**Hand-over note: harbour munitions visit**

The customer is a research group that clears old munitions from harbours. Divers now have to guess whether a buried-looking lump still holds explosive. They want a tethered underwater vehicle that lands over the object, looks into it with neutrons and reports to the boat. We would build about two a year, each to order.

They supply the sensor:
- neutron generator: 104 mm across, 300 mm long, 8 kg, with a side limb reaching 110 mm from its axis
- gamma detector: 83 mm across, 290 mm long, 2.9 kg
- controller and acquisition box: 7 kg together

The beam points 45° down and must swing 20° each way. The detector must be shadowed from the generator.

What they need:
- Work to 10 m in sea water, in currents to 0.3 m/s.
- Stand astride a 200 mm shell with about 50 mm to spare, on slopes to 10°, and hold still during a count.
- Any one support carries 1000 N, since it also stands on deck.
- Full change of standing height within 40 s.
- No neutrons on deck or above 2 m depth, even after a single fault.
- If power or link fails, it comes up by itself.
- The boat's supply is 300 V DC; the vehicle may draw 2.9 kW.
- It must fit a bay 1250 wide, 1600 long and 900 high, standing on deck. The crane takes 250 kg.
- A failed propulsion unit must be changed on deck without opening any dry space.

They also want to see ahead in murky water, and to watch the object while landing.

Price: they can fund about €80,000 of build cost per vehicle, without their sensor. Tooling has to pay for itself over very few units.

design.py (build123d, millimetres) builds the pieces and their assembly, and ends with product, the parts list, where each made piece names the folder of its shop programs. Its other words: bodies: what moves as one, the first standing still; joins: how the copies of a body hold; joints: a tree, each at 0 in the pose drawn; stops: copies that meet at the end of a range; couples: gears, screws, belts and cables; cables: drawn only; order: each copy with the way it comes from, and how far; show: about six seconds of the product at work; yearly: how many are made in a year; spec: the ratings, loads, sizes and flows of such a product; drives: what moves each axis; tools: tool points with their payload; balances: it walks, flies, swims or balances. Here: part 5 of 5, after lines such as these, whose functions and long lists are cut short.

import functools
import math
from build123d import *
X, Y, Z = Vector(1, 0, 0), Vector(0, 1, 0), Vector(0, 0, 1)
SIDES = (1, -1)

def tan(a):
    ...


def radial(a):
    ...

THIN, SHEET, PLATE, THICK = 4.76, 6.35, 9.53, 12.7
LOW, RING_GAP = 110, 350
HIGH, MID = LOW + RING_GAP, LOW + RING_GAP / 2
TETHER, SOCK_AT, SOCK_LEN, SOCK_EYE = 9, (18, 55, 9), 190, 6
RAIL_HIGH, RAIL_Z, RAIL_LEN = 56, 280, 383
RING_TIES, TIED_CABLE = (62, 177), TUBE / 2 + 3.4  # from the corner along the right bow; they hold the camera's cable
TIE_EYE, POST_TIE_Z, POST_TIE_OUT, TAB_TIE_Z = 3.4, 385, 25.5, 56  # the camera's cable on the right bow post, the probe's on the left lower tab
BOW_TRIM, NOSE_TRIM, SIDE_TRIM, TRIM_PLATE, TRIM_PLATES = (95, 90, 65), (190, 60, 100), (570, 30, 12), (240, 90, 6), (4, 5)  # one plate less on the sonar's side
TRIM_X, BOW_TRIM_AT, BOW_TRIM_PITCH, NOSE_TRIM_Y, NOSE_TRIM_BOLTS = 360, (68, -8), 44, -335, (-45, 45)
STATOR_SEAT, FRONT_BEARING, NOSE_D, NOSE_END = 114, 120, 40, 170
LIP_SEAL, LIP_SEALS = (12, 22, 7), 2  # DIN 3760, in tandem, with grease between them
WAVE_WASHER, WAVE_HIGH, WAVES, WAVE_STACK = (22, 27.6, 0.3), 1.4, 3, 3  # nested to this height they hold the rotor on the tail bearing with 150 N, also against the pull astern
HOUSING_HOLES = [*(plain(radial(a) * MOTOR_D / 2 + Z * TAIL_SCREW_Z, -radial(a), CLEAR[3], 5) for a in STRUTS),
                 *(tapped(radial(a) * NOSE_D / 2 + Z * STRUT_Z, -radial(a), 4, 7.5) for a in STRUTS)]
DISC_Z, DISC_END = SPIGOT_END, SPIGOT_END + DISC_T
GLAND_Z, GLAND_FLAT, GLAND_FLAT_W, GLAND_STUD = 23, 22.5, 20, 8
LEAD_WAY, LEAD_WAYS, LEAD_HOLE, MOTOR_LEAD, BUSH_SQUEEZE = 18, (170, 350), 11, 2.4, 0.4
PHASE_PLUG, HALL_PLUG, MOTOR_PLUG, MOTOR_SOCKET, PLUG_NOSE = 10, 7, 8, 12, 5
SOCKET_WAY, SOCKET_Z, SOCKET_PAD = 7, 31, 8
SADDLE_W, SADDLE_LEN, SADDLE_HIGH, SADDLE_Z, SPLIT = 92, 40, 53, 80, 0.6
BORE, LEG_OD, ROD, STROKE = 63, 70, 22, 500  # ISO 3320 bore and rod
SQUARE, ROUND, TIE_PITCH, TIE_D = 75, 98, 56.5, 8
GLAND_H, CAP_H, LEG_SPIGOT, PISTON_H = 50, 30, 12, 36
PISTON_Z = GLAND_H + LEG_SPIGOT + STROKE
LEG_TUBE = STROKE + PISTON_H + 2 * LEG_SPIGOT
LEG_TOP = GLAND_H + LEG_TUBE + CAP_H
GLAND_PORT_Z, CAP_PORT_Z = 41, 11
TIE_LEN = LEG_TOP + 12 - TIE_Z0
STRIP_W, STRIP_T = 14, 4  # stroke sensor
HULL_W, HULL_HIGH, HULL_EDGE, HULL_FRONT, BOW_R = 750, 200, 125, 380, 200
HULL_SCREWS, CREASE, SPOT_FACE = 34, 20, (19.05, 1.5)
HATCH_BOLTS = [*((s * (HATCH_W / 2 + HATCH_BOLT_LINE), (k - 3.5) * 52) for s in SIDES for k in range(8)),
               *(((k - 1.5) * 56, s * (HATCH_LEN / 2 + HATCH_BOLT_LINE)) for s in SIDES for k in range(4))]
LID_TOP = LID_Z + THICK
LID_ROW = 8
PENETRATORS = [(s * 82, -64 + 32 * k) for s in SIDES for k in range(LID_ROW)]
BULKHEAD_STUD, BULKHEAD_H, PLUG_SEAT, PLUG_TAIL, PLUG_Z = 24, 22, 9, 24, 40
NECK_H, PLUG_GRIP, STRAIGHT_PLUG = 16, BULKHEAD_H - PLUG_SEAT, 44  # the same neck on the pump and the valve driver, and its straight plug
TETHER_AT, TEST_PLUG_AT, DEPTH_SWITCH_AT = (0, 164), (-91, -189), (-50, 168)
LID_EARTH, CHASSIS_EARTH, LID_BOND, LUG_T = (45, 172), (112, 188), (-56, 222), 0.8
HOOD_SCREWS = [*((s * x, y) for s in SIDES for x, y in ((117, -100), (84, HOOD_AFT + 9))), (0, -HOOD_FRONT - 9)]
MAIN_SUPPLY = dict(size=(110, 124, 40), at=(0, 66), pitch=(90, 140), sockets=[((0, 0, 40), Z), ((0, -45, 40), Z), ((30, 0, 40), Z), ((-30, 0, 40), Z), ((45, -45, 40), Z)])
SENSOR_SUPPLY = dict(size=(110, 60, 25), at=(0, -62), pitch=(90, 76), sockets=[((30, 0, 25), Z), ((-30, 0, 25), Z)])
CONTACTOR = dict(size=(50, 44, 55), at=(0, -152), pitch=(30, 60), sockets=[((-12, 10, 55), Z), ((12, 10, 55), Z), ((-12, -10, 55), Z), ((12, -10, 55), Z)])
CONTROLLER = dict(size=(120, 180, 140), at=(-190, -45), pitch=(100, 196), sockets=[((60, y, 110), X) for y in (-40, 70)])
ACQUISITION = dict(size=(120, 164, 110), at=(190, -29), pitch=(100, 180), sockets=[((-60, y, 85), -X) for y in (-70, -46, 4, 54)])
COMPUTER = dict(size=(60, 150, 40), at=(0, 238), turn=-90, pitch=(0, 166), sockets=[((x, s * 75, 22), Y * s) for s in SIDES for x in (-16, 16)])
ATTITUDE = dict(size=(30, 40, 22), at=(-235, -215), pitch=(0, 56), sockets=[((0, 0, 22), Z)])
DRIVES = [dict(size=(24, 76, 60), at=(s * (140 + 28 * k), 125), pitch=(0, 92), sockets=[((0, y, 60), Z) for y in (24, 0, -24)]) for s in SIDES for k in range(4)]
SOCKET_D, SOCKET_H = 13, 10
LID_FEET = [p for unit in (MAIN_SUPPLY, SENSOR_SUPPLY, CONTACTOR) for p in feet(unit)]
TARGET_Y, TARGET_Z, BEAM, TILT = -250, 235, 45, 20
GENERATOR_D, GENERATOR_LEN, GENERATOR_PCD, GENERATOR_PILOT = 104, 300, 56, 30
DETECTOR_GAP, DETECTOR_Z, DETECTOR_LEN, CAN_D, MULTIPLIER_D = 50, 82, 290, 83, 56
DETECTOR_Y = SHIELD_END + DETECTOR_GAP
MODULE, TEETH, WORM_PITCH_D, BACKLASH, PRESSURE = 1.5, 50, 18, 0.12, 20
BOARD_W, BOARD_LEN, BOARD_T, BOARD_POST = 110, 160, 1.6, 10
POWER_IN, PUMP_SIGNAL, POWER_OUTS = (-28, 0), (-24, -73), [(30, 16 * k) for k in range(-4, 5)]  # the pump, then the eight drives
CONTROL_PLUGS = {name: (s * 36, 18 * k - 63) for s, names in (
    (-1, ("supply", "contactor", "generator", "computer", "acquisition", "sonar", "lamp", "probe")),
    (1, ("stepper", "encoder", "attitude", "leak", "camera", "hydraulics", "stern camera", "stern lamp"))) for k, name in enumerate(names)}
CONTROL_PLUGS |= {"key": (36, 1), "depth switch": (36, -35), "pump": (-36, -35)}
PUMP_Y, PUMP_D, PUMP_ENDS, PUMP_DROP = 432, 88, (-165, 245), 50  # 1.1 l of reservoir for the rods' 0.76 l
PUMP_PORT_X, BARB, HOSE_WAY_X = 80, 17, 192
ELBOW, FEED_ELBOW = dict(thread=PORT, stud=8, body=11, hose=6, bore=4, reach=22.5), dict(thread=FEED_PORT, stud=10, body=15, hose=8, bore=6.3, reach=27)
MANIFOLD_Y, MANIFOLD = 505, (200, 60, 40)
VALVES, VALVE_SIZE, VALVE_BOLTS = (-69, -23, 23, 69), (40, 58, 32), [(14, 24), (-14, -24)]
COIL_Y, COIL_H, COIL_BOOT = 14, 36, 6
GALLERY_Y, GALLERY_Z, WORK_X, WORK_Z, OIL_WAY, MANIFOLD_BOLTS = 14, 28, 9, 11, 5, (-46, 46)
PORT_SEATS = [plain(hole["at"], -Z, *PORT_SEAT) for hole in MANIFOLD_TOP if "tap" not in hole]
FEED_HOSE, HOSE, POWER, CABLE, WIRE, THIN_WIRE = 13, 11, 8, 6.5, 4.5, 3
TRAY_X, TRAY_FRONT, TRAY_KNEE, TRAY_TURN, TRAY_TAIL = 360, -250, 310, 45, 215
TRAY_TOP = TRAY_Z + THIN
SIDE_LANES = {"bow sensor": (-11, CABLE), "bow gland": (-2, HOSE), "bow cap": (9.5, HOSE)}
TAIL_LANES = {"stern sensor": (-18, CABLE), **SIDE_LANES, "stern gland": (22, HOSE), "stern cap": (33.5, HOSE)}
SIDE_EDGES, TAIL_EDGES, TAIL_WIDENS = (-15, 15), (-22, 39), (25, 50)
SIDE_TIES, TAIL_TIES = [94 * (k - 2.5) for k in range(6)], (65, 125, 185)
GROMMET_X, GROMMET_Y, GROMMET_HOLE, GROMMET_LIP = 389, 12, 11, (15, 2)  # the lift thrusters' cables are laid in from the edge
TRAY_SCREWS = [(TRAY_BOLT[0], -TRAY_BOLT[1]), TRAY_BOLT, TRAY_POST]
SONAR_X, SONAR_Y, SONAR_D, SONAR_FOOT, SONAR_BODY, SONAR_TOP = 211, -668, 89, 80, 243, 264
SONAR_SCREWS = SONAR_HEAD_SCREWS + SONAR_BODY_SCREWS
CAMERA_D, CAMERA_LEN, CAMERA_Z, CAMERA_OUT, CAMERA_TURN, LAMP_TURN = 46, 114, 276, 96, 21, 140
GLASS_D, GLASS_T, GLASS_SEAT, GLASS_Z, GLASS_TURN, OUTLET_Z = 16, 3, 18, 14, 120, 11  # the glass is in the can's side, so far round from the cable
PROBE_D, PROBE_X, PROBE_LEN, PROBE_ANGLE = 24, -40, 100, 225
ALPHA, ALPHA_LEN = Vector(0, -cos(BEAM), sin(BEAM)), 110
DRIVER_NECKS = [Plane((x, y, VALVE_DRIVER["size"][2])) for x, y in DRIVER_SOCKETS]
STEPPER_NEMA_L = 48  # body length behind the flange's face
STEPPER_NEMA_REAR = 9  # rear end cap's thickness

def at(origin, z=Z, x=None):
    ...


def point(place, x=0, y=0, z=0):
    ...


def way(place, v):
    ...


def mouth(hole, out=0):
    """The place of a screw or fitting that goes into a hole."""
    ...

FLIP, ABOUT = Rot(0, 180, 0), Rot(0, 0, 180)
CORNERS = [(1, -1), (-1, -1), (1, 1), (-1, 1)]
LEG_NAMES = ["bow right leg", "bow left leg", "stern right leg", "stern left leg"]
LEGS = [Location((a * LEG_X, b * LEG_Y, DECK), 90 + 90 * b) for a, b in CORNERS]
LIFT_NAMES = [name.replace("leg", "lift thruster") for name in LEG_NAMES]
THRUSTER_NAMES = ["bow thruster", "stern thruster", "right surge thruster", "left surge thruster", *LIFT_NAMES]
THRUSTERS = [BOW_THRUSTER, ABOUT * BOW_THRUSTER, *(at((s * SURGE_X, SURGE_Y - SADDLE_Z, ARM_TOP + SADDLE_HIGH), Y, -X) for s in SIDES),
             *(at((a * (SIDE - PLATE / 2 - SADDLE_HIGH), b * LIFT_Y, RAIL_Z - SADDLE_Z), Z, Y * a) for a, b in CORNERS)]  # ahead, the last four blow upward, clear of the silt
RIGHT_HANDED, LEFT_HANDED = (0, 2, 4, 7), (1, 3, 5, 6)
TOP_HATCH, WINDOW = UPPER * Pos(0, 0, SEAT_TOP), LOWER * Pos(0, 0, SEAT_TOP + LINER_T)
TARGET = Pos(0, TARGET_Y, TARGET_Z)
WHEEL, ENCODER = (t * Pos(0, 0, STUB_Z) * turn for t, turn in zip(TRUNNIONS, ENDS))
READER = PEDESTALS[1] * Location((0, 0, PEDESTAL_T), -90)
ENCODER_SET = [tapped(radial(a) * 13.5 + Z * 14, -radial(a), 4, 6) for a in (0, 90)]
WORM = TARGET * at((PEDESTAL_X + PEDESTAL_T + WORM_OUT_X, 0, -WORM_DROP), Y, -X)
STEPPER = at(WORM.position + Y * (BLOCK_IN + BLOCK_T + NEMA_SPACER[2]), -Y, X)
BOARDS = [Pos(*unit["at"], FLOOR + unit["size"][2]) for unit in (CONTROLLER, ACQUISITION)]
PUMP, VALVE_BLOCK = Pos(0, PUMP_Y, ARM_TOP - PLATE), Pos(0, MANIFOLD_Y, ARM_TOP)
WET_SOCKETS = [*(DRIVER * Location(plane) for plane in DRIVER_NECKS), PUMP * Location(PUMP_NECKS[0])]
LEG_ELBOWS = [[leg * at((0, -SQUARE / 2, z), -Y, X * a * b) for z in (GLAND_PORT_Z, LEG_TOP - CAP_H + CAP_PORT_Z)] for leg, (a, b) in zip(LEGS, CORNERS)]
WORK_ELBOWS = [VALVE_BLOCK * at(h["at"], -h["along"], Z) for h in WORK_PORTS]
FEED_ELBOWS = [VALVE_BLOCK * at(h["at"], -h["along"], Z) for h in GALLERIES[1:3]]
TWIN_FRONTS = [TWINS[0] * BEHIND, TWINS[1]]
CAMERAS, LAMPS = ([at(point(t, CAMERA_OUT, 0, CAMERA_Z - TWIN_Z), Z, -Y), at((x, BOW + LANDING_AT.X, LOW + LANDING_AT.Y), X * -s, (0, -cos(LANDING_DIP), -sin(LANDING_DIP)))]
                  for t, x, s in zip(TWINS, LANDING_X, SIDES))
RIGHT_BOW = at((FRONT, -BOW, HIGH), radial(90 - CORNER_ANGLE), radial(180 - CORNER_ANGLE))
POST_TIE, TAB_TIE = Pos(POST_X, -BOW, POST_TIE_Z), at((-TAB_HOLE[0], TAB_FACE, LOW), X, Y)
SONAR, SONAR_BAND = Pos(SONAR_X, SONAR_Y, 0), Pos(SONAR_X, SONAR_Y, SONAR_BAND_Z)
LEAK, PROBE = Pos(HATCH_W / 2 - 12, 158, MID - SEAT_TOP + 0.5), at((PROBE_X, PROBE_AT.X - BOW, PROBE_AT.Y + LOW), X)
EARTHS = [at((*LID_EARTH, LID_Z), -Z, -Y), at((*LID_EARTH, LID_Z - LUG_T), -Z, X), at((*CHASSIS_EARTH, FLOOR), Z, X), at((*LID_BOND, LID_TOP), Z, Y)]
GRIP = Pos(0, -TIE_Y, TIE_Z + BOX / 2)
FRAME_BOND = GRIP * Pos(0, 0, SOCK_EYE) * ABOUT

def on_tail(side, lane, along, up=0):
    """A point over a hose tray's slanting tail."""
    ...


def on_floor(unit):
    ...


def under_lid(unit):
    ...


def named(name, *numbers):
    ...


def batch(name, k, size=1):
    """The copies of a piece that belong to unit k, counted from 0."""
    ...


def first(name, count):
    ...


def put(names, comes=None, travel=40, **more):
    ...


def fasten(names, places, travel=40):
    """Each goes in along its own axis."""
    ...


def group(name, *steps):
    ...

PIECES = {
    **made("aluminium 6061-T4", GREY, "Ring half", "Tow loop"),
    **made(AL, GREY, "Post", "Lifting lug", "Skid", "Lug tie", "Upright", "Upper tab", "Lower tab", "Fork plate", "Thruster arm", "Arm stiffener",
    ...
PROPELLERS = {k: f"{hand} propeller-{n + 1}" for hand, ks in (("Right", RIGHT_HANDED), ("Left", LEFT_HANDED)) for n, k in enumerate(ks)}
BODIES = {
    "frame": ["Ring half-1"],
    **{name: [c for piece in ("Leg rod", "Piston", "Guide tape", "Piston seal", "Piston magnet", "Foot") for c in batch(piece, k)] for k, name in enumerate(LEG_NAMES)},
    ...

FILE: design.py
JOINTS = [
    *({"name": name, "type": "slide", "on": "frame", "moves": name, "at": point(leg), "axis": [0, 0, -1], "range": [0, STROKE]} for name, leg in zip(LEG_NAMES, LEGS)),
    *({"name": name, "type": "hinge", "on": "frame", "moves": name, "at": point(t, z=FRONT_BEARING), "axis": way(t, Z)} for name, t in zip(THRUSTER_NAMES, THRUSTERS)),
    {"name": "beam tilt", "type": "hinge", "on": "frame", "moves": "generator", "at": point(TARGET), "axis": [1, 0, 0], "range": [-TILT, TILT]},
    {"name": "worm", "type": "hinge", "on": "frame", "moves": "worm", "at": point(WORM), "axis": [0, 1, 0]},
]
# The pump's 11 l/min moves all four legs at 15 mm/s; hoses, valve and seals then leave 4 bar of the relief valve's 8
PISTON_AREA = math.pi * BORE ** 2 / 4
AXES = [
    *({"joint": name, "by": [f"Leg tube-{k + 1}", f"Piston-{k + 1}"], "rated": round(0.4 * PISTON_AREA), "peak": round(0.8 * PISTON_AREA), "speed": 15, "brake": True} for k, name in enumerate(LEG_NAMES)),
    # At 3000 rpm the 58 mm of pitch give 50 N ahead for 0.32 N m: 0.20 for the jet, and 0.12 for the blades' drag at a coefficient of 0.02. The seals take 0.06.
    # Four lift thrusters less the 20 N of buoyancy press the feet down with 180 N
    *({"joint": name, "by": [f"Stator-{k + 1}", f"Rotor-{k + 1}"], "rated": 0.42, "peak": 1.2, "speed": 18000} for k, name in enumerate(THRUSTER_NAMES)),
    # 50 to 1 at 35 per cent: the rated torque takes 0.34 of the stepper's 0.55 N m
    {"joint": "beam tilt", "by": ["Stepper-1", "Stepper shaft-1"], "rated": 6, "peak": 7.3, "speed": 5},
]

# ---- Joins: the frame is TIG welded; the motors' parts are bonded with retaining compound; no glue keeps water out of the hull
WELDS = [
    ("Ring half-1", "Ring half-2"), ("Ring half-3", "Ring half-4"),
    *((f"Post-{k + 1}", f"Ring half-{k % 4 // 2 + n}") for k in range(8) for n in (1, 3)),
    *((f"{piece}-{k + 1}", f"Ring half-{k // 2 + n}") for piece, n in (("Skid", 1), ("Leg deck", 1), ("Lifting lug", 3), ("Leg steady", 3)) for k in range(4)),
    *((f"Lifting lug-{k + 1}", f"Lug tie-{k // 2 + 1}") for k in range(4)),
    ("Upright-1", "Skid-2"), ("Upright-1", "Lifting lug-2"), ("Tow loop-1", "Ring half-1"), ("Arm stiffener-1", "Thruster arm-1"), ("Thruster arm-1", "Post-2"),
    ("Fork plate-1", "Post-1"), ("Fork plate-2", "Post-1"), ("Fork plate-3", "Post-2"), ("Stern shelf-1", "Post-3"), ("Stern shelf-1", "Post-4"),
    *(pair for k in (1, 2) for pair in ((f"Upper tab-{k}", "Ring half-3"), (f"Upper tab-{k}", f"Post-{k}"), (f"Lower tab-{k}", "Ring half-1"), (f"Corner skirt-{k}", "Ring half-3"),
                                        (f"Bow bracket-{k}", f"Post-{k + 4}"), (f"Stern bracket-{k}", f"Post-{k + 6}"))),
    *((f"Rail tab-{k}", f"Post-{k + 4}") for k in range(1, 5)),
]
JOINS = [
    *([a, b, "weld"] for a, b in WELDS),
    *([f"{a}-{k + 1}", f"{b}-{k + 1}", how] for k in range(8) for a, b, how in (
        ("Stator", "Motor housing", "glue"), ("Rotor", "Motor shaft", "glue"), ("Disc pin", "Bearing disc", "press"), ("Socket pad", "Tail cap", "press"),
        ("Phase socket", "Socket pad", "press"), ("Hall socket", "Socket pad", "press"), ("Phase plug", "Phase socket", "press"), ("Hall plug", "Hall socket", "press"),
        ("Nose bearing inner", "Motor shaft", "press"), ("Tail bearing inner", "Motor shaft", "press"), ("Drive pin", "Motor shaft", "press"))),
    *([seal, f"Motor housing-{k + 1}", "press"] for k in range(8) for seal in batch("Shaft seal", k, LIP_SEALS)),
    *([f"Stroke sensor-{k}", f"Leg tube-{k}", "glue"] for k in range(1, 5)),
    *([bush, f"Bearing disc-{k + 1}", "press"] for k in range(8) for bush in batch("Lead bush", k, 2)),
    *([f"Wiper-{k}", f"Guide bush-{k}", "snap"] for k in range(1, 5)),
    *([band, f"Leg tube-{k + 1}", "tie"] for k in range(4) for band in batch("Leg band", k, 3)),  # cable ties, which latch
    *([f"{a}-{k}", f"{b}-{k}", "press"] for k in (1, 2) for a, b in (("Stop pin", "Trunnion"), ("Cradle bearing inner", "Trunnion"))),
    *([ring, "Worm-1", "press"] for ring in first("Worm bearing inner", 2)), *([pin, "Pedestal-1", "press"] for pin in first("Block dowel", 4)),
    *([tie, "Ring half-3", "tie"] for tie in first("Ring tie", 2)), ["Post tie-1", "Post-1", "tie"], ["Tab tie-1", "Lower tab-2", "tie"],
    *([half, "Ring half-2", "clamp"] for half in first("Ring anode", 4)),
    *([tie, f"Hose tray-{k + 1}", "tie"] for k in range(2) for tie in batch("Side tie", k, len(SIDE_TIES)) + batch("Stern tie", k, len(TAIL_TIES))),
    *([liner, "Gamma detector-1", "glue"] for liner in first("Detector liner", 2)),
    ["Sonar insert-1", "Sonar clamp-1", "press"],  # knurled, and melted in with a hot tip
    *([liner, "Window-1", "glue"] for liner in (*first("Window liner", 2), "Inner liner-1")),
    ["Leak probe-1", "Lower shell-1", "glue"], ["Sonar clamp-1", "Sonar body-1", "clamp"], ["Twin clamp-1", "Camera-1", "clamp"], ["Twin clamp-2", "Lamp-1", "clamp"],
    *([band, other, "clamp"] for band in first("Probe band", 2) for other in ("Ring half-1", "Depth probe-1")),
    *([band, other, "clamp"] for k, can in enumerate(("Camera-2", "Lamp-2")) for band in batch("Camera band", k, 2) for other in ("Ring half-2", can)),
]


def thruster_steps(k):
    t, name, n = THRUSTERS[k], THRUSTER_NAMES[k], k + 1
    nose, tail, top = way(t, Z), way(t, -Z), way(t, Y)
    return [
        put(f"Saddle-{n}", top, 20),
        group(name,
              put(f"Motor housing-{n}"), *(put(washer, tail, 100) for washer in batch("Wave washer", k, WAVE_STACK)[::-1]),
              put([f"Stator-{n}", f"Windings-{n}", f"Hall board-{n}"], tail, 90),
              group(f"{name} rotor", put(f"Motor shaft-{n}"), put(f"Rotor-{n}", tail, 70),
                    put(named("Nose bearing inner", n) + named("Nose bearing outer", n), nose, 110), put(named("Tail bearing inner", n) + named("Tail bearing outer", n), tail, 20)),
              put(f"@{name} rotor", tail, 190), *(put(seal, nose, 80) for seal in batch("Shaft seal", k, LIP_SEALS)),
              group(f"{name} disc", put(f"Bearing disc-{n}"), put(f"Disc pin-{n}", tail, 20)), put(f"@{name} disc", tail, 50), put(batch("Lead bush", k, 2), tail, 50),
              group(f"{name} tail", put(f"Tail cap-{n}"), put(f"Tail seal-{n}", in_place="opened"), put(f"Motor gland-{n}", top, 20),
                    group(f"{name} plugs", put(f"Socket pad-{n}"), put([f"Phase socket-{n}", f"Hall socket-{n}"], tail, 20), put([f"Phase plug-{n}", f"Hall plug-{n}"], nose, 15)),
                    put(f"@{name} plugs", nose, 45)),
              put(f"@{name} tail", tail, 40), *fasten(batch("Tail screw", k, 3), [t * mouth(h) for h in HOUSING_HOLES[:3]], 15),
              put(f"Hub shim-{n}", nose, 60), put(f"Drive pin-{n}", way(t, X), 40),
              put(f"Nozzle-{n}", nose, 100), *fasten(batch("Nozzle screw", k, 3), [t * mouth(h) for h in HOUSING_HOLES[3:]], 65),
              put(PROPELLERS[k], nose, 60), put(f"Hub washer-{n}", nose, 20), put(f"Propeller nut-{n}", nose, 20)),
        put(f"@{name}", top, 60 if "surge" in name else 90), put(f"Saddle cap-{n}", top, 50), put(batch("Saddle screw", k, 4), top, 100), put(batch("Saddle nut", k, 4), way(t, -Y), 15),
    ]


def rail_steps(k, side):
    n = k + 1
    return [group(f"rail {n}", put(f"Thruster rail-{n}"), put(f"Rail anode-{n}", side, 25), put(f"Anode nut-{n}", -side, 15), *thruster_steps(4 + k), *thruster_steps(6 + k)),
            put(f"@rail {n}", side, 170), put(batch("Rail bolt", k, 4), side), put(batch("Rail nut", k, 4), -side, 20)]


def leg_steps(k):
    leg, name, n = LEGS[k], LEG_NAMES[k], k + 1
    lower, upper = batch("Tube seal", k, 2)
    return [
        group(name,
              put(f"Leg gland-{n}"), put(f"Rod seal-{n}", -Z, 40), put(f"Guide bush-{n}", -Z, 35), put(f"Wiper-{n}", -Z, 15), put(lower, in_place="opened"),
              group(f"{name} rod", put(f"Leg rod-{n}"), put(f"Piston-{n}", Z, 30), *(put(f"{ring}-{n}", in_place="opened") for ring in ("Guide tape", "Piston seal", "Piston magnet"))),
              put(f"@{name} rod", Z, 120), put(f"Leg tube-{n}", Z, LEG_TUBE), put(f"Stroke sensor-{n}", way(leg, Y), 20), put(f"Leg collar-{n}", Z, 280),
              put(batch("Tie rod", k, 4), Z, TIE_LEN),
              group(f"{name} cap", put(f"Leg cap-{n}"), put(upper, in_place="opened")), put(f"@{name} cap", Z, 60),
              put(batch("Tie nut", k, 4), Z, 20), put(batch("Leg band", k, 3), in_place="tied")),
        put(f"@{name}", Z, 480), put(batch("Leg screw", k, 4), -Z), put(batch("Collar screw", k, 2), Z, 50), put(batch("Collar nut", k, 2), path=[[0, 0, -20], [-150 * CORNERS[k][0], 0, 0]]),
        put(batch("Leg elbow", k, 2), way(leg, -Y), 15), put(f"Foot-{n}", -Z, 25),
    ]


FRAME_STEPS = [
    put("Ring half-1"), put("Ring half-2", Y), put(first("Skid", 4), -Z, 70), put(first("Leg deck", 4), Z), put("Tow loop-1", -Y, 60), put(first("Lower tab", 2), -Y),
    put(first("Post", 8), Z), put(["Fork plate-1", "Thruster arm-1", "Stern shelf-1", *first("Bow bracket", 2), *first("Stern bracket", 2)], Z, 250),
    put("Arm stiffener-1", -Y, 70), put(named("Fork plate", 2, 3), Z, 200), put(first("Rail tab", 4), Z, 220),
    put("Ring half-3", Z), put("Ring half-4", Z), put(first("Lifting lug", 4), Z, 60), put("Upright-1", Y), put(first("Lug tie", 2), Z, 70),
    put(first("Upper tab", 2), -Y), put(first("Corner skirt", 2), -Y, 60), put(first("Leg steady", 4), Z),
]
CRADLE_STEPS = [
    put("Neutron generator-1"),
    *(step for k, side in enumerate((X, -X)) for step in (
        put(f"Trunnion-{k + 1}", side, 15), put(f"Stop pin-{k + 1}", side, 70), put(batch("Trunnion screw", k, 4), side, 70),
        put(named("Cradle bearing inner", k + 1) + named("Cradle bearing outer", k + 1), side, 55), put(f"Pedestal-{k + 1}", side, 55))),
    put("Wheel key-1", Y, 60), put("Worm wheel-1", X), put("Wheel washer-1", X, 10), put("Wheel screw-1", X, 20),
    group("worm drive", put("Worm-1"),
          *(put(named("Worm bearing inner", k + 1) + named("Worm bearing outer", k + 1), side, 30) for k, side in enumerate((Y, -Y))),
          put("Worm block-1", Y, 30), put("Worm coupling-1", Y, 20), put(first("Stepper spacer", 4), Y, 20),
          put(["Stepper-1", "Stepper stator-1", "Stepper leads-1", "Stepper shaft-1"], Y, 35), put(first("Stepper screw", 4), -Y, 60),
          put(first("Worm screw", 2), Z, 25), put("Worm block-2", -Y, 20)),
    put("@worm drive", -Z, 120), put(first("Block dowel", 4), X, 55), put(first("Block screw", 4), X, 55),
    put(["Encoder ring-1", "Encoder reader-1"], -X), put(first("Reader screw", 2), -X, 20), *fasten(first("Encoder screw", 2), [ENCODER * mouth(h) for h in ENCODER_SET], 15),
]
SENSOR_STEPS = [
    put("Chassis-1"), put("Earth lug-3", Z, 10), put("Earth screw-2", Z, 15), put(["Computer-1", "Attitude sensor-1"], Z), put(named("Unit screw", *range(9, 13)), Z, 20),
    group("shield", put("Shield-1"), put("Shield cheek-1", X), put("Shield cheek-2", -X), put(first("Shield bolt", 2), X, 140), put(first("Shield nut", 2), -X, 25),
          put(first("Detector saddle", 2), Y), put(first("Detector screw", 4), Y, 70),
          group("detector", put("Gamma detector-1"), put(first("Detector liner", 2), in_place="wound"), put("Detector cushion-1", -Z, 15), put("Detector cushion-2", Z, 200)),
          put("@detector", Y, 60), put(first("Detector cap", 2), Y, 60), put(first("Detector cap screw", 4), Y, 45)),
    put("@shield", Z, 250), put(first("Cheek screw", 4), Z, 20),
    put(["Generator controller-1", "Acquisition unit-1", *first("Thruster drive", 8)], Z), put(named("Unit screw", *range(1, 9), *range(13, 29)), Z, 20),
    group("cradle", *CRADLE_STEPS), put("@cradle", Z, 60), put(first("Pedestal screw", 4), -Z, 25), put("Nose trim-1", -Y, 60), put(first("Nose trim screw", 2), -Z, 30),
    put(first("Board post", 12), Z, 15), put(["Power board-1", "Control board-1"], Z, 15), put(first("Board screw", 12), Z, 15),
]
HULL_STEPS = [
    put("Lower shell-1"), put("Hatch seal-1", -Z, 15),
    group("window", put("Window-1"), put("Window liner-2", -Z, 15), put(first("Window bush", 4), Z, 15), put(["Window liner-1", "Inner liner-1"], Z, 15)),
    put("@window", -Z, 15), put("Window ring-1", -Z, 15), put(first("Window screw", len(HATCH_BOLTS)), -Z, 30),
    put([*first("Pillar", 6), "Leak probe-1"], Z, 230), group("sensor", *SENSOR_STEPS), put("@sensor", Z, 230),
    put(first("Hull column", 6), Z, 30), put(first("Jack nut", 6), Z, 15), put(first("Jack screw", 6), Z), put("Hull seal-1", Z, 15),
    put("Upper shell-1", Z, 220), put(first("Hull screw", HULL_SCREWS), Z, 25),
    put("Hatch seal-2", Z, 15),
    group("lid", put("Connector lid-1"), put([*first("Penetrator", len(PENETRATORS)), "Tether gland-1", "Depth switch-1"], Z, 30),
          put([*first("Back nut", len(PENETRATORS) + 1), "Tether nut-1"], -Z, 20),
          put(["Main converter-1", "Sensor converter-1", "Contactor-1"], -Z, 15), put(first("Converter screw", len(LID_FEET)), -Z, 15),
          put("Earth lug-1", -Z, 10), put("Earth lug-2", -Z, 10), put("Earth screw-1", -Z, 15)),
    put("@lid", Z, 70), put(first("Lid screw", len(HATCH_BOLTS)), Z, 30), put("Test plug-1", Z, 15), put("Earth lug-4", Z, 10), put("Earth screw-3", Z, 15),
]
OVER_THE_RING, UNDER_THE_TIE = [[0, 90, 0], [0, 0, 450]], [[0, 0, 30], [0, -150, 0]]
ORDER = [
    *FRAME_STEPS,
    put(first("Side trim", 2), -Z, 90), put(first("Trim bolt", 4), Z, 70),
    *(put(plate, -Z, 60) for plate in first("Trim plate", sum(TRIM_PLATES))), put(first("Short plate bolt", 2) + first("Plate bolt", 2), -Z, 70),
    put(named("Ring anode", 2, 4), Z), put(named("Ring anode", 1, 3), -Z), put(named("Anode screw", 2, 4), Z), put(named("Anode screw", 1, 3), -Z),
    put(first("Bow trim", 2), -Z, 110), put(batch("Trim screw", 0, 2), X, 30), put(batch("Trim screw", 1, 2), -X, 30),
    put(["Fork spacer-1", "Fork anode-1"], -Y, 60), put(first("Fork bolt", 2), Z, 65), put(first("Fork nut", 2), -Z, 25),
    put("Tether grip-1", Z), put("Bond lug-1", Z, 20), put("Grip screw-1", Z, 55), put("Grip sleeve-1", -Z, 70), put("Grip nut-1", -Z, 70),
    put(first("Tray post", 2), Z), put(first("Tray post screw", 2), -Z, 25),
    group("valves", put("Valve block-1"), *fasten(first("Manifold elbow", 8) + first("Feed elbow", 2), WORK_ELBOWS + FEED_ELBOWS, 15), put("Gallery plug-1", X, 15), put("Gallery plug-2", -X, 15),
          put(first("Port seal", len(PORT_SEATS)), Z, 10), put(first("Valve", 4), Z, 15), put(first("Valve screw", 8), Z, 45)),
    put("@valves", Z), put(first("Manifold screw", 2), -Z, 25), put("Pump-1", -Y, 120), put(first("Pump screw", 4), Z, 25),
    put("Valve driver-1", path=UNDER_THE_TIE), put(first("Driver screw", 4), path=UNDER_THE_TIE),
    *(step for k in range(4) for step in thruster_steps(k)),
    *(step for k in range(4) for step in leg_steps(k)),
    put(first("Straight plug", len(DRIVER_NECKS)), path=UNDER_THE_TIE), put(f"Straight plug-{len(WET_SOCKETS)}", -X, 25),
    *(step for k, (t, can) in enumerate(zip(TWIN_FRONTS, ("Camera", "Lamp"))) for step in (
        group(can.lower(), put(f"Twin clamp-{k + 1}"), put([f"{can}-1", f"{can} glass-1"], -Z, 110),
              put(batch("Twin screw", k, 6)[4:], way(t, Y), 55), put(batch("Twin nut", k, 6)[4:], way(t, -Y), 15)),
        put(f"@{can.lower()}", way(t, Y), 120), put(f"Post cap-{k + 1}", path=[way(t, Y * -30), *OVER_THE_RING]),
        put(batch("Twin screw", k, 6)[:4], way(t, Y), 55), put(batch("Twin nut", k, 6)[:4], path=[way(t, Y * -30), *OVER_THE_RING]))),
    group("sonar clamp", put("Sonar clamp-1"), put("Sonar insert-1", Y, 15), put(["Sonar head-1", "Sonar body-1", "Sonar cap-1", *first("Sonar case screw", len(SONAR_SCREWS))], Z, 180),
          put("Band screw-1", -Y, 30), put("Band nut-1", Y, 12)),
    put("@sonar clamp", -Y), put("Sonar screw-1", Y, 20), put("Depth probe-1", -Y), put(first("Probe band", 2), in_place="opened"),
    *(put([f"{can}-2", f"{can} glass-2"], -Z, 90) for can in ("Camera", "Lamp")), put(first("Camera band", 4), in_place="opened"),
    put(first("Hull pad", 4), Z), group("hull", *HULL_STEPS), put("@hull", Z, 720), put(first("Mount screw", 4), Z, 100),
    *(put(batch("Mount nut", k, 2), path=[[0, 0, -25], [0, way_out, 0]]) for k, way_out in enumerate((-200, 160))),
    *rail_steps(0, X), *rail_steps(1, -X),

    put(first("Hose tray", 2), Z), put(first("Tray screw", 2 * len(TRAY_SCREWS)), Z, 25), put(first("Grommet", 4), in_place="opened"),
    put([*first("Cable plug", len(PENETRATORS)), "Tether plug-1"], Z, 25),
    put([*first("Ring tie", 2), "Post tie-1", "Tab tie-1", *first("Side tie", 2 * len(SIDE_TIES)), *first("Stern tie", 2 * len(TAIL_TIES))], in_place="tied"),
    put("Hood-1", Z, 70), put(first("Hood screw", len(HOOD_SCREWS)), Z, 15),
]

# ---- Cables and hoses
# 300 V DC, 10 A, from the surface unit: tether with an aramid braid, 3 x 2.5 mm2, a data pair and two key pairs. The surface unit holds the
#   12 A fuse, the stop button and the insulation monitor; each of them cuts this rail, and with it every drive and the generator. It also holds
#   the generator's two-pole key switch and emission lamp. Each converter has its input fuse. The tether's third core is the earth: it goes to
#   the lid, and from there to the hull, the chassis and, outside, the frame and its anodes.
# 48 V, 50 A, from the main converter, which trips at 52 A: 2 x 6 mm2 in silicone through the contactor to two 85 A studs on the power board
#   (M5 plus, M4 minus, so the lugs can't be swapped), then a 15 A fuse and 2 x 1.5 mm2 to each of the eight thruster drives, and a 7.5 A fuse
#   and a transistor switch to the pump (4.2 A). A drive gives its motor 4.4 A rated and 12.6 A peak; from the rail it takes 3.4 A at rated
#   torque and full speed, and is limited to 5.5 A, which covers peak torque in a reversal: 48 A in all. Each drive has one cable to its motor:
#   three phases of 1 mm2 and five Hall cores, which end in two sockets in the tail cap. The computer commands the drives over one CAN line.
#   The control board closes the pump's switch, through an optocoupler, only while a valve is open: 33 s for a full stroke, which warms it 1 K.
# 24 V, 10 A, from the sensor converter: 2 x 1.5 mm2 to the control board, then fused leads to the generator controller (2.5 A), acquisition
#   unit (1.7 A), computer, attitude sensor, sonar, two cameras, two lamps, depth probe and the valve driver (1.5 A), which has a wet-mateable
#   socket for each of the four valves and four stroke sensors. The board's own driver turns the stepper (2 A), and it reads the encoder.
#   The computer starts, stops, sets and reads the generator over the RS-485 pair in the controller's lead.
# Drive loop, 24 V: relay K1 feeds the contactor while two hardware timers are both pulsed, one by the board's controller and one by the
#   computer as long as it hears the surface. Half a second without pulses ends thrust; the legs lock and the vehicle floats up.
#   The contactor's auxiliary contact enables the main converter, so the main contacts close on a dead rail and the soft start charges the capacitors.
#   The loop needs neither depth nor a dry hull, so the legs work on deck, and legs and thrusters after a leak.
#   On deck the drives give no torque: their safe-torque-off inputs get 24 V only through the depth probe's water switch, which no program
#   can close. That pair runs in the pump's signal lead to the power board, and from there beside each drive's supply cores.
# Beam loop, 24 V: the generator's interlock runs through two force-guided relays in series, K2 and K3, whose second contacts are read back.
#   The leak probe's lead carries 24 V, ground and its contact. Behind it each coil has a chain of its own, which no program can close:
#   K2: the depth probe's pressure switch, one key pair and pole of the key switch, and a timer that the controller pulses during a count;
#   K3: the depth switch in the lid, wired dry, the other pair and pole, and a timer that the computer pulses while it hears the surface.
#   Both pressure switches close at 3 m of water. The controller reads each chain behind its pressure switch and behind the key, and refuses
#   the beam if the chains differ, or if a switch is closed while the depth reads under 2 m: so each power-up on deck proves them.
# There are no brakes or fans: the worm locks itself, and the lid gives the converters' heat to the sea, so full power is for the water only.
# The leads to the lid are plugged to drives and boards while the hull is open, and to the lid's connectors through the hatch.


def lead(d, *corners, finish="black rubber", on="frame"):
    """Straights from corner to corner, each rounded as widely as its neighbours leave room for; on carries the first end."""
    p = [Vector(c) for c in corners]
    ways = [(b - a).normalized() for a, b in zip(p, p[1:])]
    need = [0, *(tan(u.get_angle(v) / 2) for u, v in zip(ways, ways[1:])), 0]
    room = [(b - a).length / max(m + n, 0.001) for a, b, m, n in zip(p, p[1:], need, need[1:])]
    through = [(p[0], ways[0])]
    for k in range(1, len(p) - 1):
        back = need[k] * min(room[k - 1], room[k], 18 * d)
        through += [(p[k] - ways[k - 1] * back, ways[k - 1]), (p[k] + ways[k] * back, ways[k])]
    through.append((p[-1], ways[-1]))
    kept = [through[0], *(b for a, b in zip(through, through[1:]) if (b[0] - a[0]).length > 0.5)]
    return {"d": d, "finish": finish, "through": [["frame" if k else on, [round(v, 2) for v in q], [round(v, 4) for v in u]] for k, (q, u) in enumerate(kept)]}


def out_of(place, reach):
    """A cable's end at a place, and its first corner, straight out along z."""
    return [point(place), point(place, z=reach)]


def into(place, reach):
    return out_of(place, reach)[::-1]


def socket(frame, unit, k):
    p, out = unit["sockets"][k]
    return frame(unit) * at(Vector(p) + out * SOCKET_H, out)


def rise(place, top, reach=24):
    """Out of a socket that faces sideways, then up."""
    x, y, _ = point(place, z=reach)
    return [*out_of(place, reach), (x, y, top)]


def hang(place, z):
    """Out of a socket that faces up or down, as far as a height."""
    return out_of(place, abs(z - place.position.Z))


def control(name, z):
    return hang(BOARDS[1] * Pos(*CONTROL_PLUGS[name], BOARD_POST + BOARD_T), z)[::-1]


def power(where, z):
    return hang(BOARDS[0] * Pos(*where, BOARD_POST + BOARD_T), z)[::-1]


def drive(k, n, z):
    return hang(socket(on_floor, DRIVES[k], n), z)[::-1]


def through_lid(side, k, outside, inside):
    """Two leads: off the hull's top to a plug on the lid, and from its connector round a loop that lets the lid be lifted."""
    x, y = PENETRATORS[k if side > 0 else k + LID_ROW]
    return [lead(CABLE, *outside, (side * 205, y, DECK_CABLE), (side * 150, y, LID_TOP + PLUG_Z), (x + side * PLUG_TAIL, y, LID_TOP + PLUG_Z)),
            lead(CABLE, (x, y, LID_TOP - BULKHEAD_STUD), (x, y, 285), (side * 38, y, 285), (side * 38, y, 415), *inside)]


def motor(k, reach):
    return [point(THRUSTERS[k], 0, y, GLAND_Z) for y in (GLAND_FLAT - GLAND_STUD, GLAND_FLAT + BULKHEAD_H, GLAND_FLAT + BULKHEAD_H + reach)]


def barb(elbow, reach, kind=ELBOW):
    return [point(elbow, kind["reach"] + x, 0, 0.6 * kind["body"]) for x in (-10, 0, reach)]


def lift_cable(k):
    """Up between the two nozzles of a side, through a grommet in the tray, and over the hoses."""
    a, b = CORNERS[k]
    up = [(a * GROMMET_X, b * GROMMET_Y, z) for z in (RAIL_Z - SADDLE_Z + GLAND_Z, TRAY_TOP + GROMMET_LIP[1], TRAY_TOP + 28)]
    return through_lid(a, 3 + (b > 0), [*motor(4 + k, 22), *up, (a * 280, 48 + b * 16, DECK_CABLE)], drive(2 - 2 * a + 2 + (b > 0), 0, 370))


def along_tray(side, name, start):
    """In its lane to the tray's end. A bow leg's line comes on at y = start, a stern leg's so far along the tail."""
    lane, d = TAIL_LANES[name]
    tail = [on_tail(side, lane, along, d / 2) for along in (TAIL_WIDENS[0] + 10, TRAY_TAIL, TRAY_TAIL + 20)]
    if name not in SIDE_LANES:
        return [on_tail(side, lane, start, d / 2), *tail]
    return [*((side * (TRAY_X + lane), y, TRAY_TOP + d / 2) for y in (start, TRAY_FRONT, TRAY_KNEE + lane * tan(TRAY_TURN / 2))), *tail]


def leg_hoses(k):
    """From the valve's forward port to the gland, and from its after port to the cap."""
    (a, b), (low, high) = CORNERS[k], LEG_ELBOWS[k]
    valve, y = (2, 1, 3, 0)[k], low.position.Y + b * 6.6
    aft, fore = WORK_ELBOWS[2 * valve:2 * valve + 2]
    if b < 0:
        return [lead(HOSE, *barb(low, 36), (a * 389, y, 250), *along_tray(a, "bow gland", y), (a * 125, 490, 420), *barb(fore, 162)[::-1]),
                lead(HOSE, *barb(high, 84), (a * 343, y, 590), *along_tray(a, "bow cap", y + 20), (a * 128, 522, 428), *barb(aft, 140)[::-1])]
    return [lead(HOSE, *barb(low, 36), *along_tray(a, "stern gland", -19), (a * 142, 494, 394), *barb(fore, 100)[::-1]),
            lead(HOSE, *barb(high, 44), *along_tray(a, "stern cap", -5), (a * 160, 535, 392), *barb(aft, 100)[::-1])]


def pump_hose(s, elbow):
    y, z = elbow.position.Y, PUMP.position.Z - PUMP_DROP
    port = [point(PUMP, s * PUMP_PORT_X, PUMP_D / 2 + BARB + out, -PUMP_DROP) for out in (87, 0, -10)]
    out = barb(elbow, 46, FEED_ELBOW)
    return lead(FEED_HOSE, *out, (s * HOSE_WAY_X, y, out[-1][2]), (s * HOSE_WAY_X, MANIFOLD_Y, z + 10), (s * 168, 580, z), *port)


def wet_plug(k):
    return WET_SOCKETS[k] * Pos(0, 0, STRAIGHT_PLUG)


def stroke_cable(k):
    """From the sensor's top, down beside the upper hose and along the tray; at the right bow it takes a turn round the ring."""
    a, b = CORNERS[k]
    end = LEGS[k] * at((0, LEG_OD / 2 + STRIP_T, GLAND_H + STROKE + 45), Y)
    top, plug = [*out_of(end, 25), (a * 342, b * 204, end.position.Z)], wet_plug(len(VALVES) + 2 + a * (1 if b < 0 else 2))
    if b > 0:
        return lead(CABLE, *top, *along_tray(a, "stern sensor", 12), (a * 150, 430, 365), *into(plug, 34))
    down = [(a * 330, -288, 650), *([] if k else [(332, -335, 580), (408, -345, 494), (502, -392, 488), (500, -392, 428), (400, -340, 385), (345, -335, 385)])]
    return lead(CABLE, *top, *down, *along_tray(a, "bow sensor", -288 if k else -330), (a * 140, 455, 385), *into(plug, 55))


def valve_cable(k):
    boot = VALVE_BLOCK * Pos(VALVES[k], -COIL_Y, MANIFOLD[2] + VALVE_SIZE[2] + COIL_H + COIL_BOOT)
    return lead(THIN_WIRE, *out_of(boot, 12), *hang(wet_plug(k), boot.position.Z + 12)[::-1])


def motor_wires(t):
    """Phases and Hall cores: from the windings through the bush to the plug, and from the socket to the cable's end."""
    def run(a, *corners):
        return [point(t, *(radial(a) * r + Z * z)) for r, z in corners]

    to_plug = [(21.1, DISC_END + 8), (LEAD_WAY, DISC_END + 2.5), (LEAD_WAY, DISC_END), (LEAD_WAY, DISC_Z), (LEAD_WAY, DISC_Z - 4),
               *((SOCKET_WAY, SOCKET_Z + MOTOR_SOCKET + MOTOR_PLUG + up) for up in (4, 0))]
    return [lead(MOTOR_LEAD, *corners, finish=colour) for a, start, colour in zip(LEAD_WAYS, (88, 94), ("red plastic", "grey plastic"))
            for corners in (run(a, (21.1, start), *to_plug), [*run(a, (SOCKET_WAY, SOCKET_Z), (SOCKET_WAY, GLAND_Z)), point(t, 0, GLAND_FLAT - GLAND_STUD, GLAND_Z)])]


DECK_CABLE = MID + HULL_HIGH + 6
MAIN, SENSOR, SWITCH = ([socket(under_lid, unit, k) for k in range(len(unit["sockets"]))] for unit in (MAIN_SUPPLY, SENSOR_SUPPLY, CONTACTOR))
NEUTRON, GAMMA, HOST = ([socket(on_floor, unit, k) for k in range(len(unit["sockets"]))] for unit in (CONTROLLER, ACQUISITION, COMPUTER))
CAMERA_ENDS, LAMP_ENDS = ([can * Rot(0, 0, s * GLASS_TURN) * at((CAMERA_D / 2 + 8, 0, OUTLET_Z), X) for can in cans] for cans, s in zip((CAMERAS, LAMPS), SIDES))
EARTH_ENDS, EARTH_COLOUR = [lug * at((16, 0, 2), X) for lug in EARTHS], "#9cc020 plastic"
GRIP_X, _, GRIP_Z = point(GRIP, *SOCK_AT)
STEPPER_END = STEPPER * at((0, -33, 0.6 * STEPPER_NEMA_REAR - STEPPER_NEMA_L), -Y)
THROUGH_LID = [
    lead(TETHER, (GRIP_X, 960, GRIP_Z + 90), (GRIP_X, 760, GRIP_Z), (GRIP_X, 380, GRIP_Z), (0, 270, LID_TOP + PLUG_Z), (0, TETHER_AT[1] + PLUG_TAIL, LID_TOP + PLUG_Z), finish="#d8dc30 rubber"),
    lead(TETHER, (*TETHER_AT, LID_TOP - BULKHEAD_STUD), (*TETHER_AT, 420), (0, MAIN[0].position.Y, 420), point(MAIN[0])),
    *through_lid(-1, 1, [*motor(0, 55), (-150, -540, 420), (-185, -440, 480), (-228, -250, DECK_CABLE), (-252, -32, DECK_CABLE)], drive(4, 0, 370)),
    *through_lid(1, 2, [*motor(1, 55), (137, 555, 410), (137, 545, 505), (180, 390, 505), (235, 250, DECK_CABLE + 16), (250, 0, DECK_CABLE + 16)], [(140, 60, 390), *drive(0, 0, 370)]),
    *(cable for k, s in ((2, 1), (3, -1)) for cable in through_lid(s, 5, [*motor(k, 50), (s * 265, 270, 440), (s * 255, 200, DECK_CABLE)], drive(3 - 2 * s, 0, 370))),
    *(cable for k in range(4) for cable in lift_cable(k)),
    *through_lid(-1, 0, [*out_of(SONAR * Pos(0, 0, SONAR_TOP + 36), 80), (156, -598, 372), (48, -540, 311), (-60, -500, 305), (-125, -480, 305), (-112, -425, 350), (-115, -420, 490),
                         (-215, -270, DECK_CABLE), (-240, -64, DECK_CABLE)], control("sonar", 400)),
    *through_lid(1, 0, [*out_of(CAMERA_ENDS[0], 58), (378, -545, 392), *(point(POST_TIE, x, -POST_TIE_OUT) for x in (125, 10, -10, -88)), (92, -570, 265), (165, -555, 192),
                        (272, -540, 212), (285, -500, 300), (275, -510, 400), (300, -545, HIGH), *(point(RIGHT_BOW, TIED_CABLE, 0, z) for z in (RING_TIES[0] - 28, RING_TIES[1] + 45)), (250, -250, DECK_CABLE), (240, -64, DECK_CABLE)],
                 control("camera", 390)),
    *through_lid(-1, 2, [*out_of(LAMP_ENDS[0], 36), (-290, -440, 300), (-235, -455, 335), (-198, -470, 500), (-242, -250, DECK_CABLE), (-264, 0, DECK_CABLE)], [(100, 32, 405), *control("lamp", 400)]),
    *through_lid(-1, 6, [*out_of(PROBE * Pos(0, 0, PROBE_LEN), 28), (88, -640, 60), (10, -645, 58), (-75, -650, 105), *(point(TAB_TIE, -TIE_EYE, TAB_TIE_Z, x) for x in (75, 5, -22, -75)),
                         (-392, -500, 150), (-360, -360, 170), (-352, -345, 430), (-290, -150, DECK_CABLE + 8), (-270, 128, DECK_CABLE + 28)], control("probe", 400)),
    *through_lid(1, 6, [*out_of(wet_plug(-1), 30), (-239, 372, 190), (-120, 372, 290), (-60, 378, 420), (120, 300, 490), (240, 200, DECK_CABLE)], [(0, 60, 400), *power(POWER_OUTS[0], 400)]),
    *through_lid(1, 1, [*out_of(wet_plug(len(VALVES) + 2), 60), (40, 378, 420), (180, 300, 490), (265, 180, DECK_CABLE + 8), (265, -32, DECK_CABLE + 8)], control("hydraulics", 380)),
    *(cable for s, end, name in ((-1, CAMERA_ENDS[1], "stern camera"), (1, LAMP_ENDS[1], "stern lamp"))
      for cable in through_lid(s, 7, [*out_of(end, 37), (s * 8, 480, 128), (s * 8, 355, 128), (s * 8, 355, 400), (s * 150, 290, DECK_CABLE + 8), (s * 240, 220, DECK_CABLE + 8)],
                               [(130, 100, 405), *control(name, 400)])),
]
OUTSIDE = [
    lead(THIN_WIRE, *out_of(EARTH_ENDS[3], 30), (LID_BOND[0] - 15, 360, 500), *into(FRAME_BOND * at((18, 0, 2), X), 45), finish=EARTH_COLOUR),
    *(stroke_cable(k) for k in range(4)), *(valve_cable(k) for k in range(4)),
    *(hose for k in range(4) for hose in leg_hoses(k)), *(pump_hose(s, elbow) for s, elbow in zip(SIDES, FEED_ELBOWS)),
    lead(3, (TRIM_X + 50, -232, LOW - PLATE / 2), (TRIM_X + 54, -222, 60), (TRIM_X + 60, -218, 0), finish="#b4d84a plastic"),
]
INSIDE = [
    *(wire for t in THRUSTERS for wire in motor_wires(t)),
    lead(THIN_WIRE, *hang(MAIN[0], 432), (LID_EARTH[0], 142, 432), *into(EARTH_ENDS[0], 14), finish=EARTH_COLOUR),
    lead(THIN_WIRE, *out_of(EARTH_ENDS[1], 12), (73, 172, 330), (20, 230, 330), (20, 230, 400), (110, 245, 400), (144, 190, 300), *into(EARTH_ENDS[2], 16), finish=EARTH_COLOUR),
    lead(WIRE, *hang(MAIN[2], 435), *hang(SENSOR[0], 435)[::-1]),
    lead(POWER, *hang(MAIN[1], 410), *hang(SWITCH[0], 410)[::-1], finish="red rubber"),
    lead(POWER, *hang(SWITCH[1], 390), *power(POWER_IN, 390), finish="red rubber"),
    *(lead(WIRE, *power(POWER_OUTS[k + 1], 345)[::-1], (-120 if k < 4 else POWER_OUTS[0][0] - 200, 75, 345), *drive(k, 1, 310), finish="red rubber") for k in range(8)),
    lead(WIRE, *hang(SENSOR[1], 420), *control("supply", 400), finish="red rubber"),
    lead(THIN_WIRE, *hang(SWITCH[2], 415), *control("contactor", 385)),
    lead(THIN_WIRE, *hang(SWITCH[3], 428), (MAIN[4].position.X, SWITCH[3].position.Y, 428), *hang(MAIN[4], 428)[::-1]),
    lead(THIN_WIRE, *hang(Pos(TETHER_AT[0] + 6.2, TETHER_AT[1], LID_TOP - BULKHEAD_STUD) * FLIP, 382), (90, 180, 382), (235, 60, 360), *control("key", 360)),
    lead(THIN_WIRE, *hang(Pos(*DEPTH_SWITCH_AT, LID_TOP - BULKHEAD_STUD) * FLIP, 270), (-50, 80, 270), (140, -64, 290), *control("depth switch", 290)),
    lead(THIN_WIRE, *power(PUMP_SIGNAL, 310)[::-1], *control("pump", 310)),
    lead(WIRE, *rise(NEUTRON[1], 320), *control("generator", 320)),
    lead(WIRE, *rise(GAMMA[2], 300), *control("acquisition", 300)),
    lead(WIRE, *rise(HOST[0], 330, 18), (155, 170, 330), *control("computer", 330), finish="grey plastic"),
    lead(WIRE, *rise(HOST[1], 262, 18), (88, 170, 262), *rise(GAMMA[1], 262, 32)[::-1], finish="blue plastic"),
    lead(WIRE, *rise(HOST[2], 405, 18), (-20, 195, 405), *hang(MAIN[3], 405)[::-1], finish="blue plastic"),
    lead(THIN_WIRE, *rise(HOST[3], 225, 18), (-118, 185, 225), *drive(4, 2, 225), finish="grey plastic"),
    *(lead(THIN_WIRE, *drive(a, 2, z)[::-1], *drive(b, 2, z), finish="grey plastic") for a, b, z in ((4, 5, 212), (5, 6, 212), (6, 7, 212), (7, 0, 275), (0, 1, 212), (1, 2, 212), (2, 3, 212))),
    lead(WIRE, *out_of(Pos(0, DETECTOR_Y, DETECTOR_Z + DETECTOR_LEN), 22), (50, 110, 394), *rise(GAMMA[3], 350)[::-1]),
    lead(WIRE, *out_of(TARGET * at(ALPHA * (ALPHA_LEN - 17) + X * 32, X), 50), (88, -290, 385), *rise(GAMMA[0], 385, 30)[::-1], on="generator"),
    lead(CABLE, *out_of(TARGET * Pos(-100, 0, GENERATOR_D / 2 + 14), 85), *rise(NEUTRON[0], 386, 34)[::-1], on="generator"),
    lead(THIN_WIRE, *out_of(STEPPER_END, 14), (262, STEPPER_END.position.Y, 141), (262, -126, 310), *control("stepper", 310)),
    lead(WIRE, *out_of(READER * at((49.6, 0, 5), X), 54), (-189, -300, 131), (-189, -318, 250), (-170, -300, 350), (100, -180, 350), *control("encoder", 330)),
    lead(THIN_WIRE, *hang(socket(on_floor, ATTITUDE, 0), 335), (125, -175, 335), *control("attitude", 335)),
    lead(THIN_WIRE, *out_of(LEAK * at((-12, 0, 4), -X), 10), (66, 158, 272), (150, 70, 272), *control("leak", 300)),
]
CABLES = THROUGH_LID + OUTSIDE + INSIDE

LANDED, ON_DECK = 230, 60  # the window then stands 50 above a 200 mm shell
# The sonar hangs below the drawn-in feet, so the vehicle is set down with its legs out by ON_DECK


def spin(names, turns):
    """Ahead: the water leaves by the nozzle's exit."""
    return {name: 360 * turns * (-1 if THRUSTER_NAMES.index(name) in RIGHT_HANDED else 1) for name in names}


product = {
    "name": "Seabed inspection ROV with a tagged-neutron sensor",
    "yearly": 2,
    "pieces": PIECES,
    "bodies": BODIES,
    "joins": JOINS,
    "joints": JOINTS,
    "stops": [{"joint": name, "at": end, "between": [f"Piston-{k + 1}", f"{stop}-{k + 1}"]} for k, name in enumerate(LEG_NAMES) for end, stop in ((0, "Leg cap"), (STROKE, "Leg gland"))],
    "couples": [{"follows": "worm", "drive": "beam tilt", "ratio": -TEETH, "between": ["Worm-1", "Worm wheel-1"]}],
    "drives": AXES,
    "tools": [{"on": "Window-1", "at": point(WINDOW, y=DETECTOR_Y), "payload_kg": 0}],  # its only load is the sensor, which is among the pieces
    "balances": True,
    "cables": CABLES,
    "order": ORDER,
    "show": [
        {"move": spin(THRUSTER_NAMES[:4], 3), "seconds": 1.2, "steady": True},
        {"move": {**spin(LIFT_NAMES, 3), **dict.fromkeys(LEG_NAMES, STROKE - 60)}, "seconds": 1.8},
        {"move": {**spin(LIFT_NAMES, 4.5), **dict.fromkeys(LEG_NAMES, LANDED)}, "seconds": 1},
        {"move": {**spin(LIFT_NAMES, 5.5), "beam tilt": 15}, "seconds": 0.6},
        {"move": {**spin(LIFT_NAMES, 7), "beam tilt": -15}, "seconds": 0.9},
        {"move": {"beam tilt": 0, **spin(THRUSTER_NAMES[:4], 0), **spin(LIFT_NAMES, 5), **dict.fromkeys(LEG_NAMES, ON_DECK)}, "seconds": 1.5},
    ],
    "spec": {
        "grams": 180000,
        "size": [1110, 1441, 767],
        "volts": 300, "watts": 2900, "ip": 68,  # to 10 m of water
        "loads": [{"joint": LEG_NAMES[0], "newtons": 1000}],  # each of the four legs
        "flows": [
            # From the pump's elbow into the farthest valve, and from a leg's upper elbow to its piston
            {"of": "oil", "bar": 6, "in": point(VALVE_BLOCK, 12 - MANIFOLD[0] / 2, GALLERY_Y, GALLERY_Z), "out": point(VALVE_BLOCK, VALVES[-1], GALLERY_Y, MANIFOLD[2] + 4), "bore": 4},
            {"of": "oil", "bar": 6, "in": point(LEGS[0], 0, 12 - SQUARE / 2, LEG_TOP - CAP_H + CAP_PORT_Z), "out": point(LEGS[0], z=PISTON_Z + PISTON_H + 2), "bore": 4},
        ],
    },
}
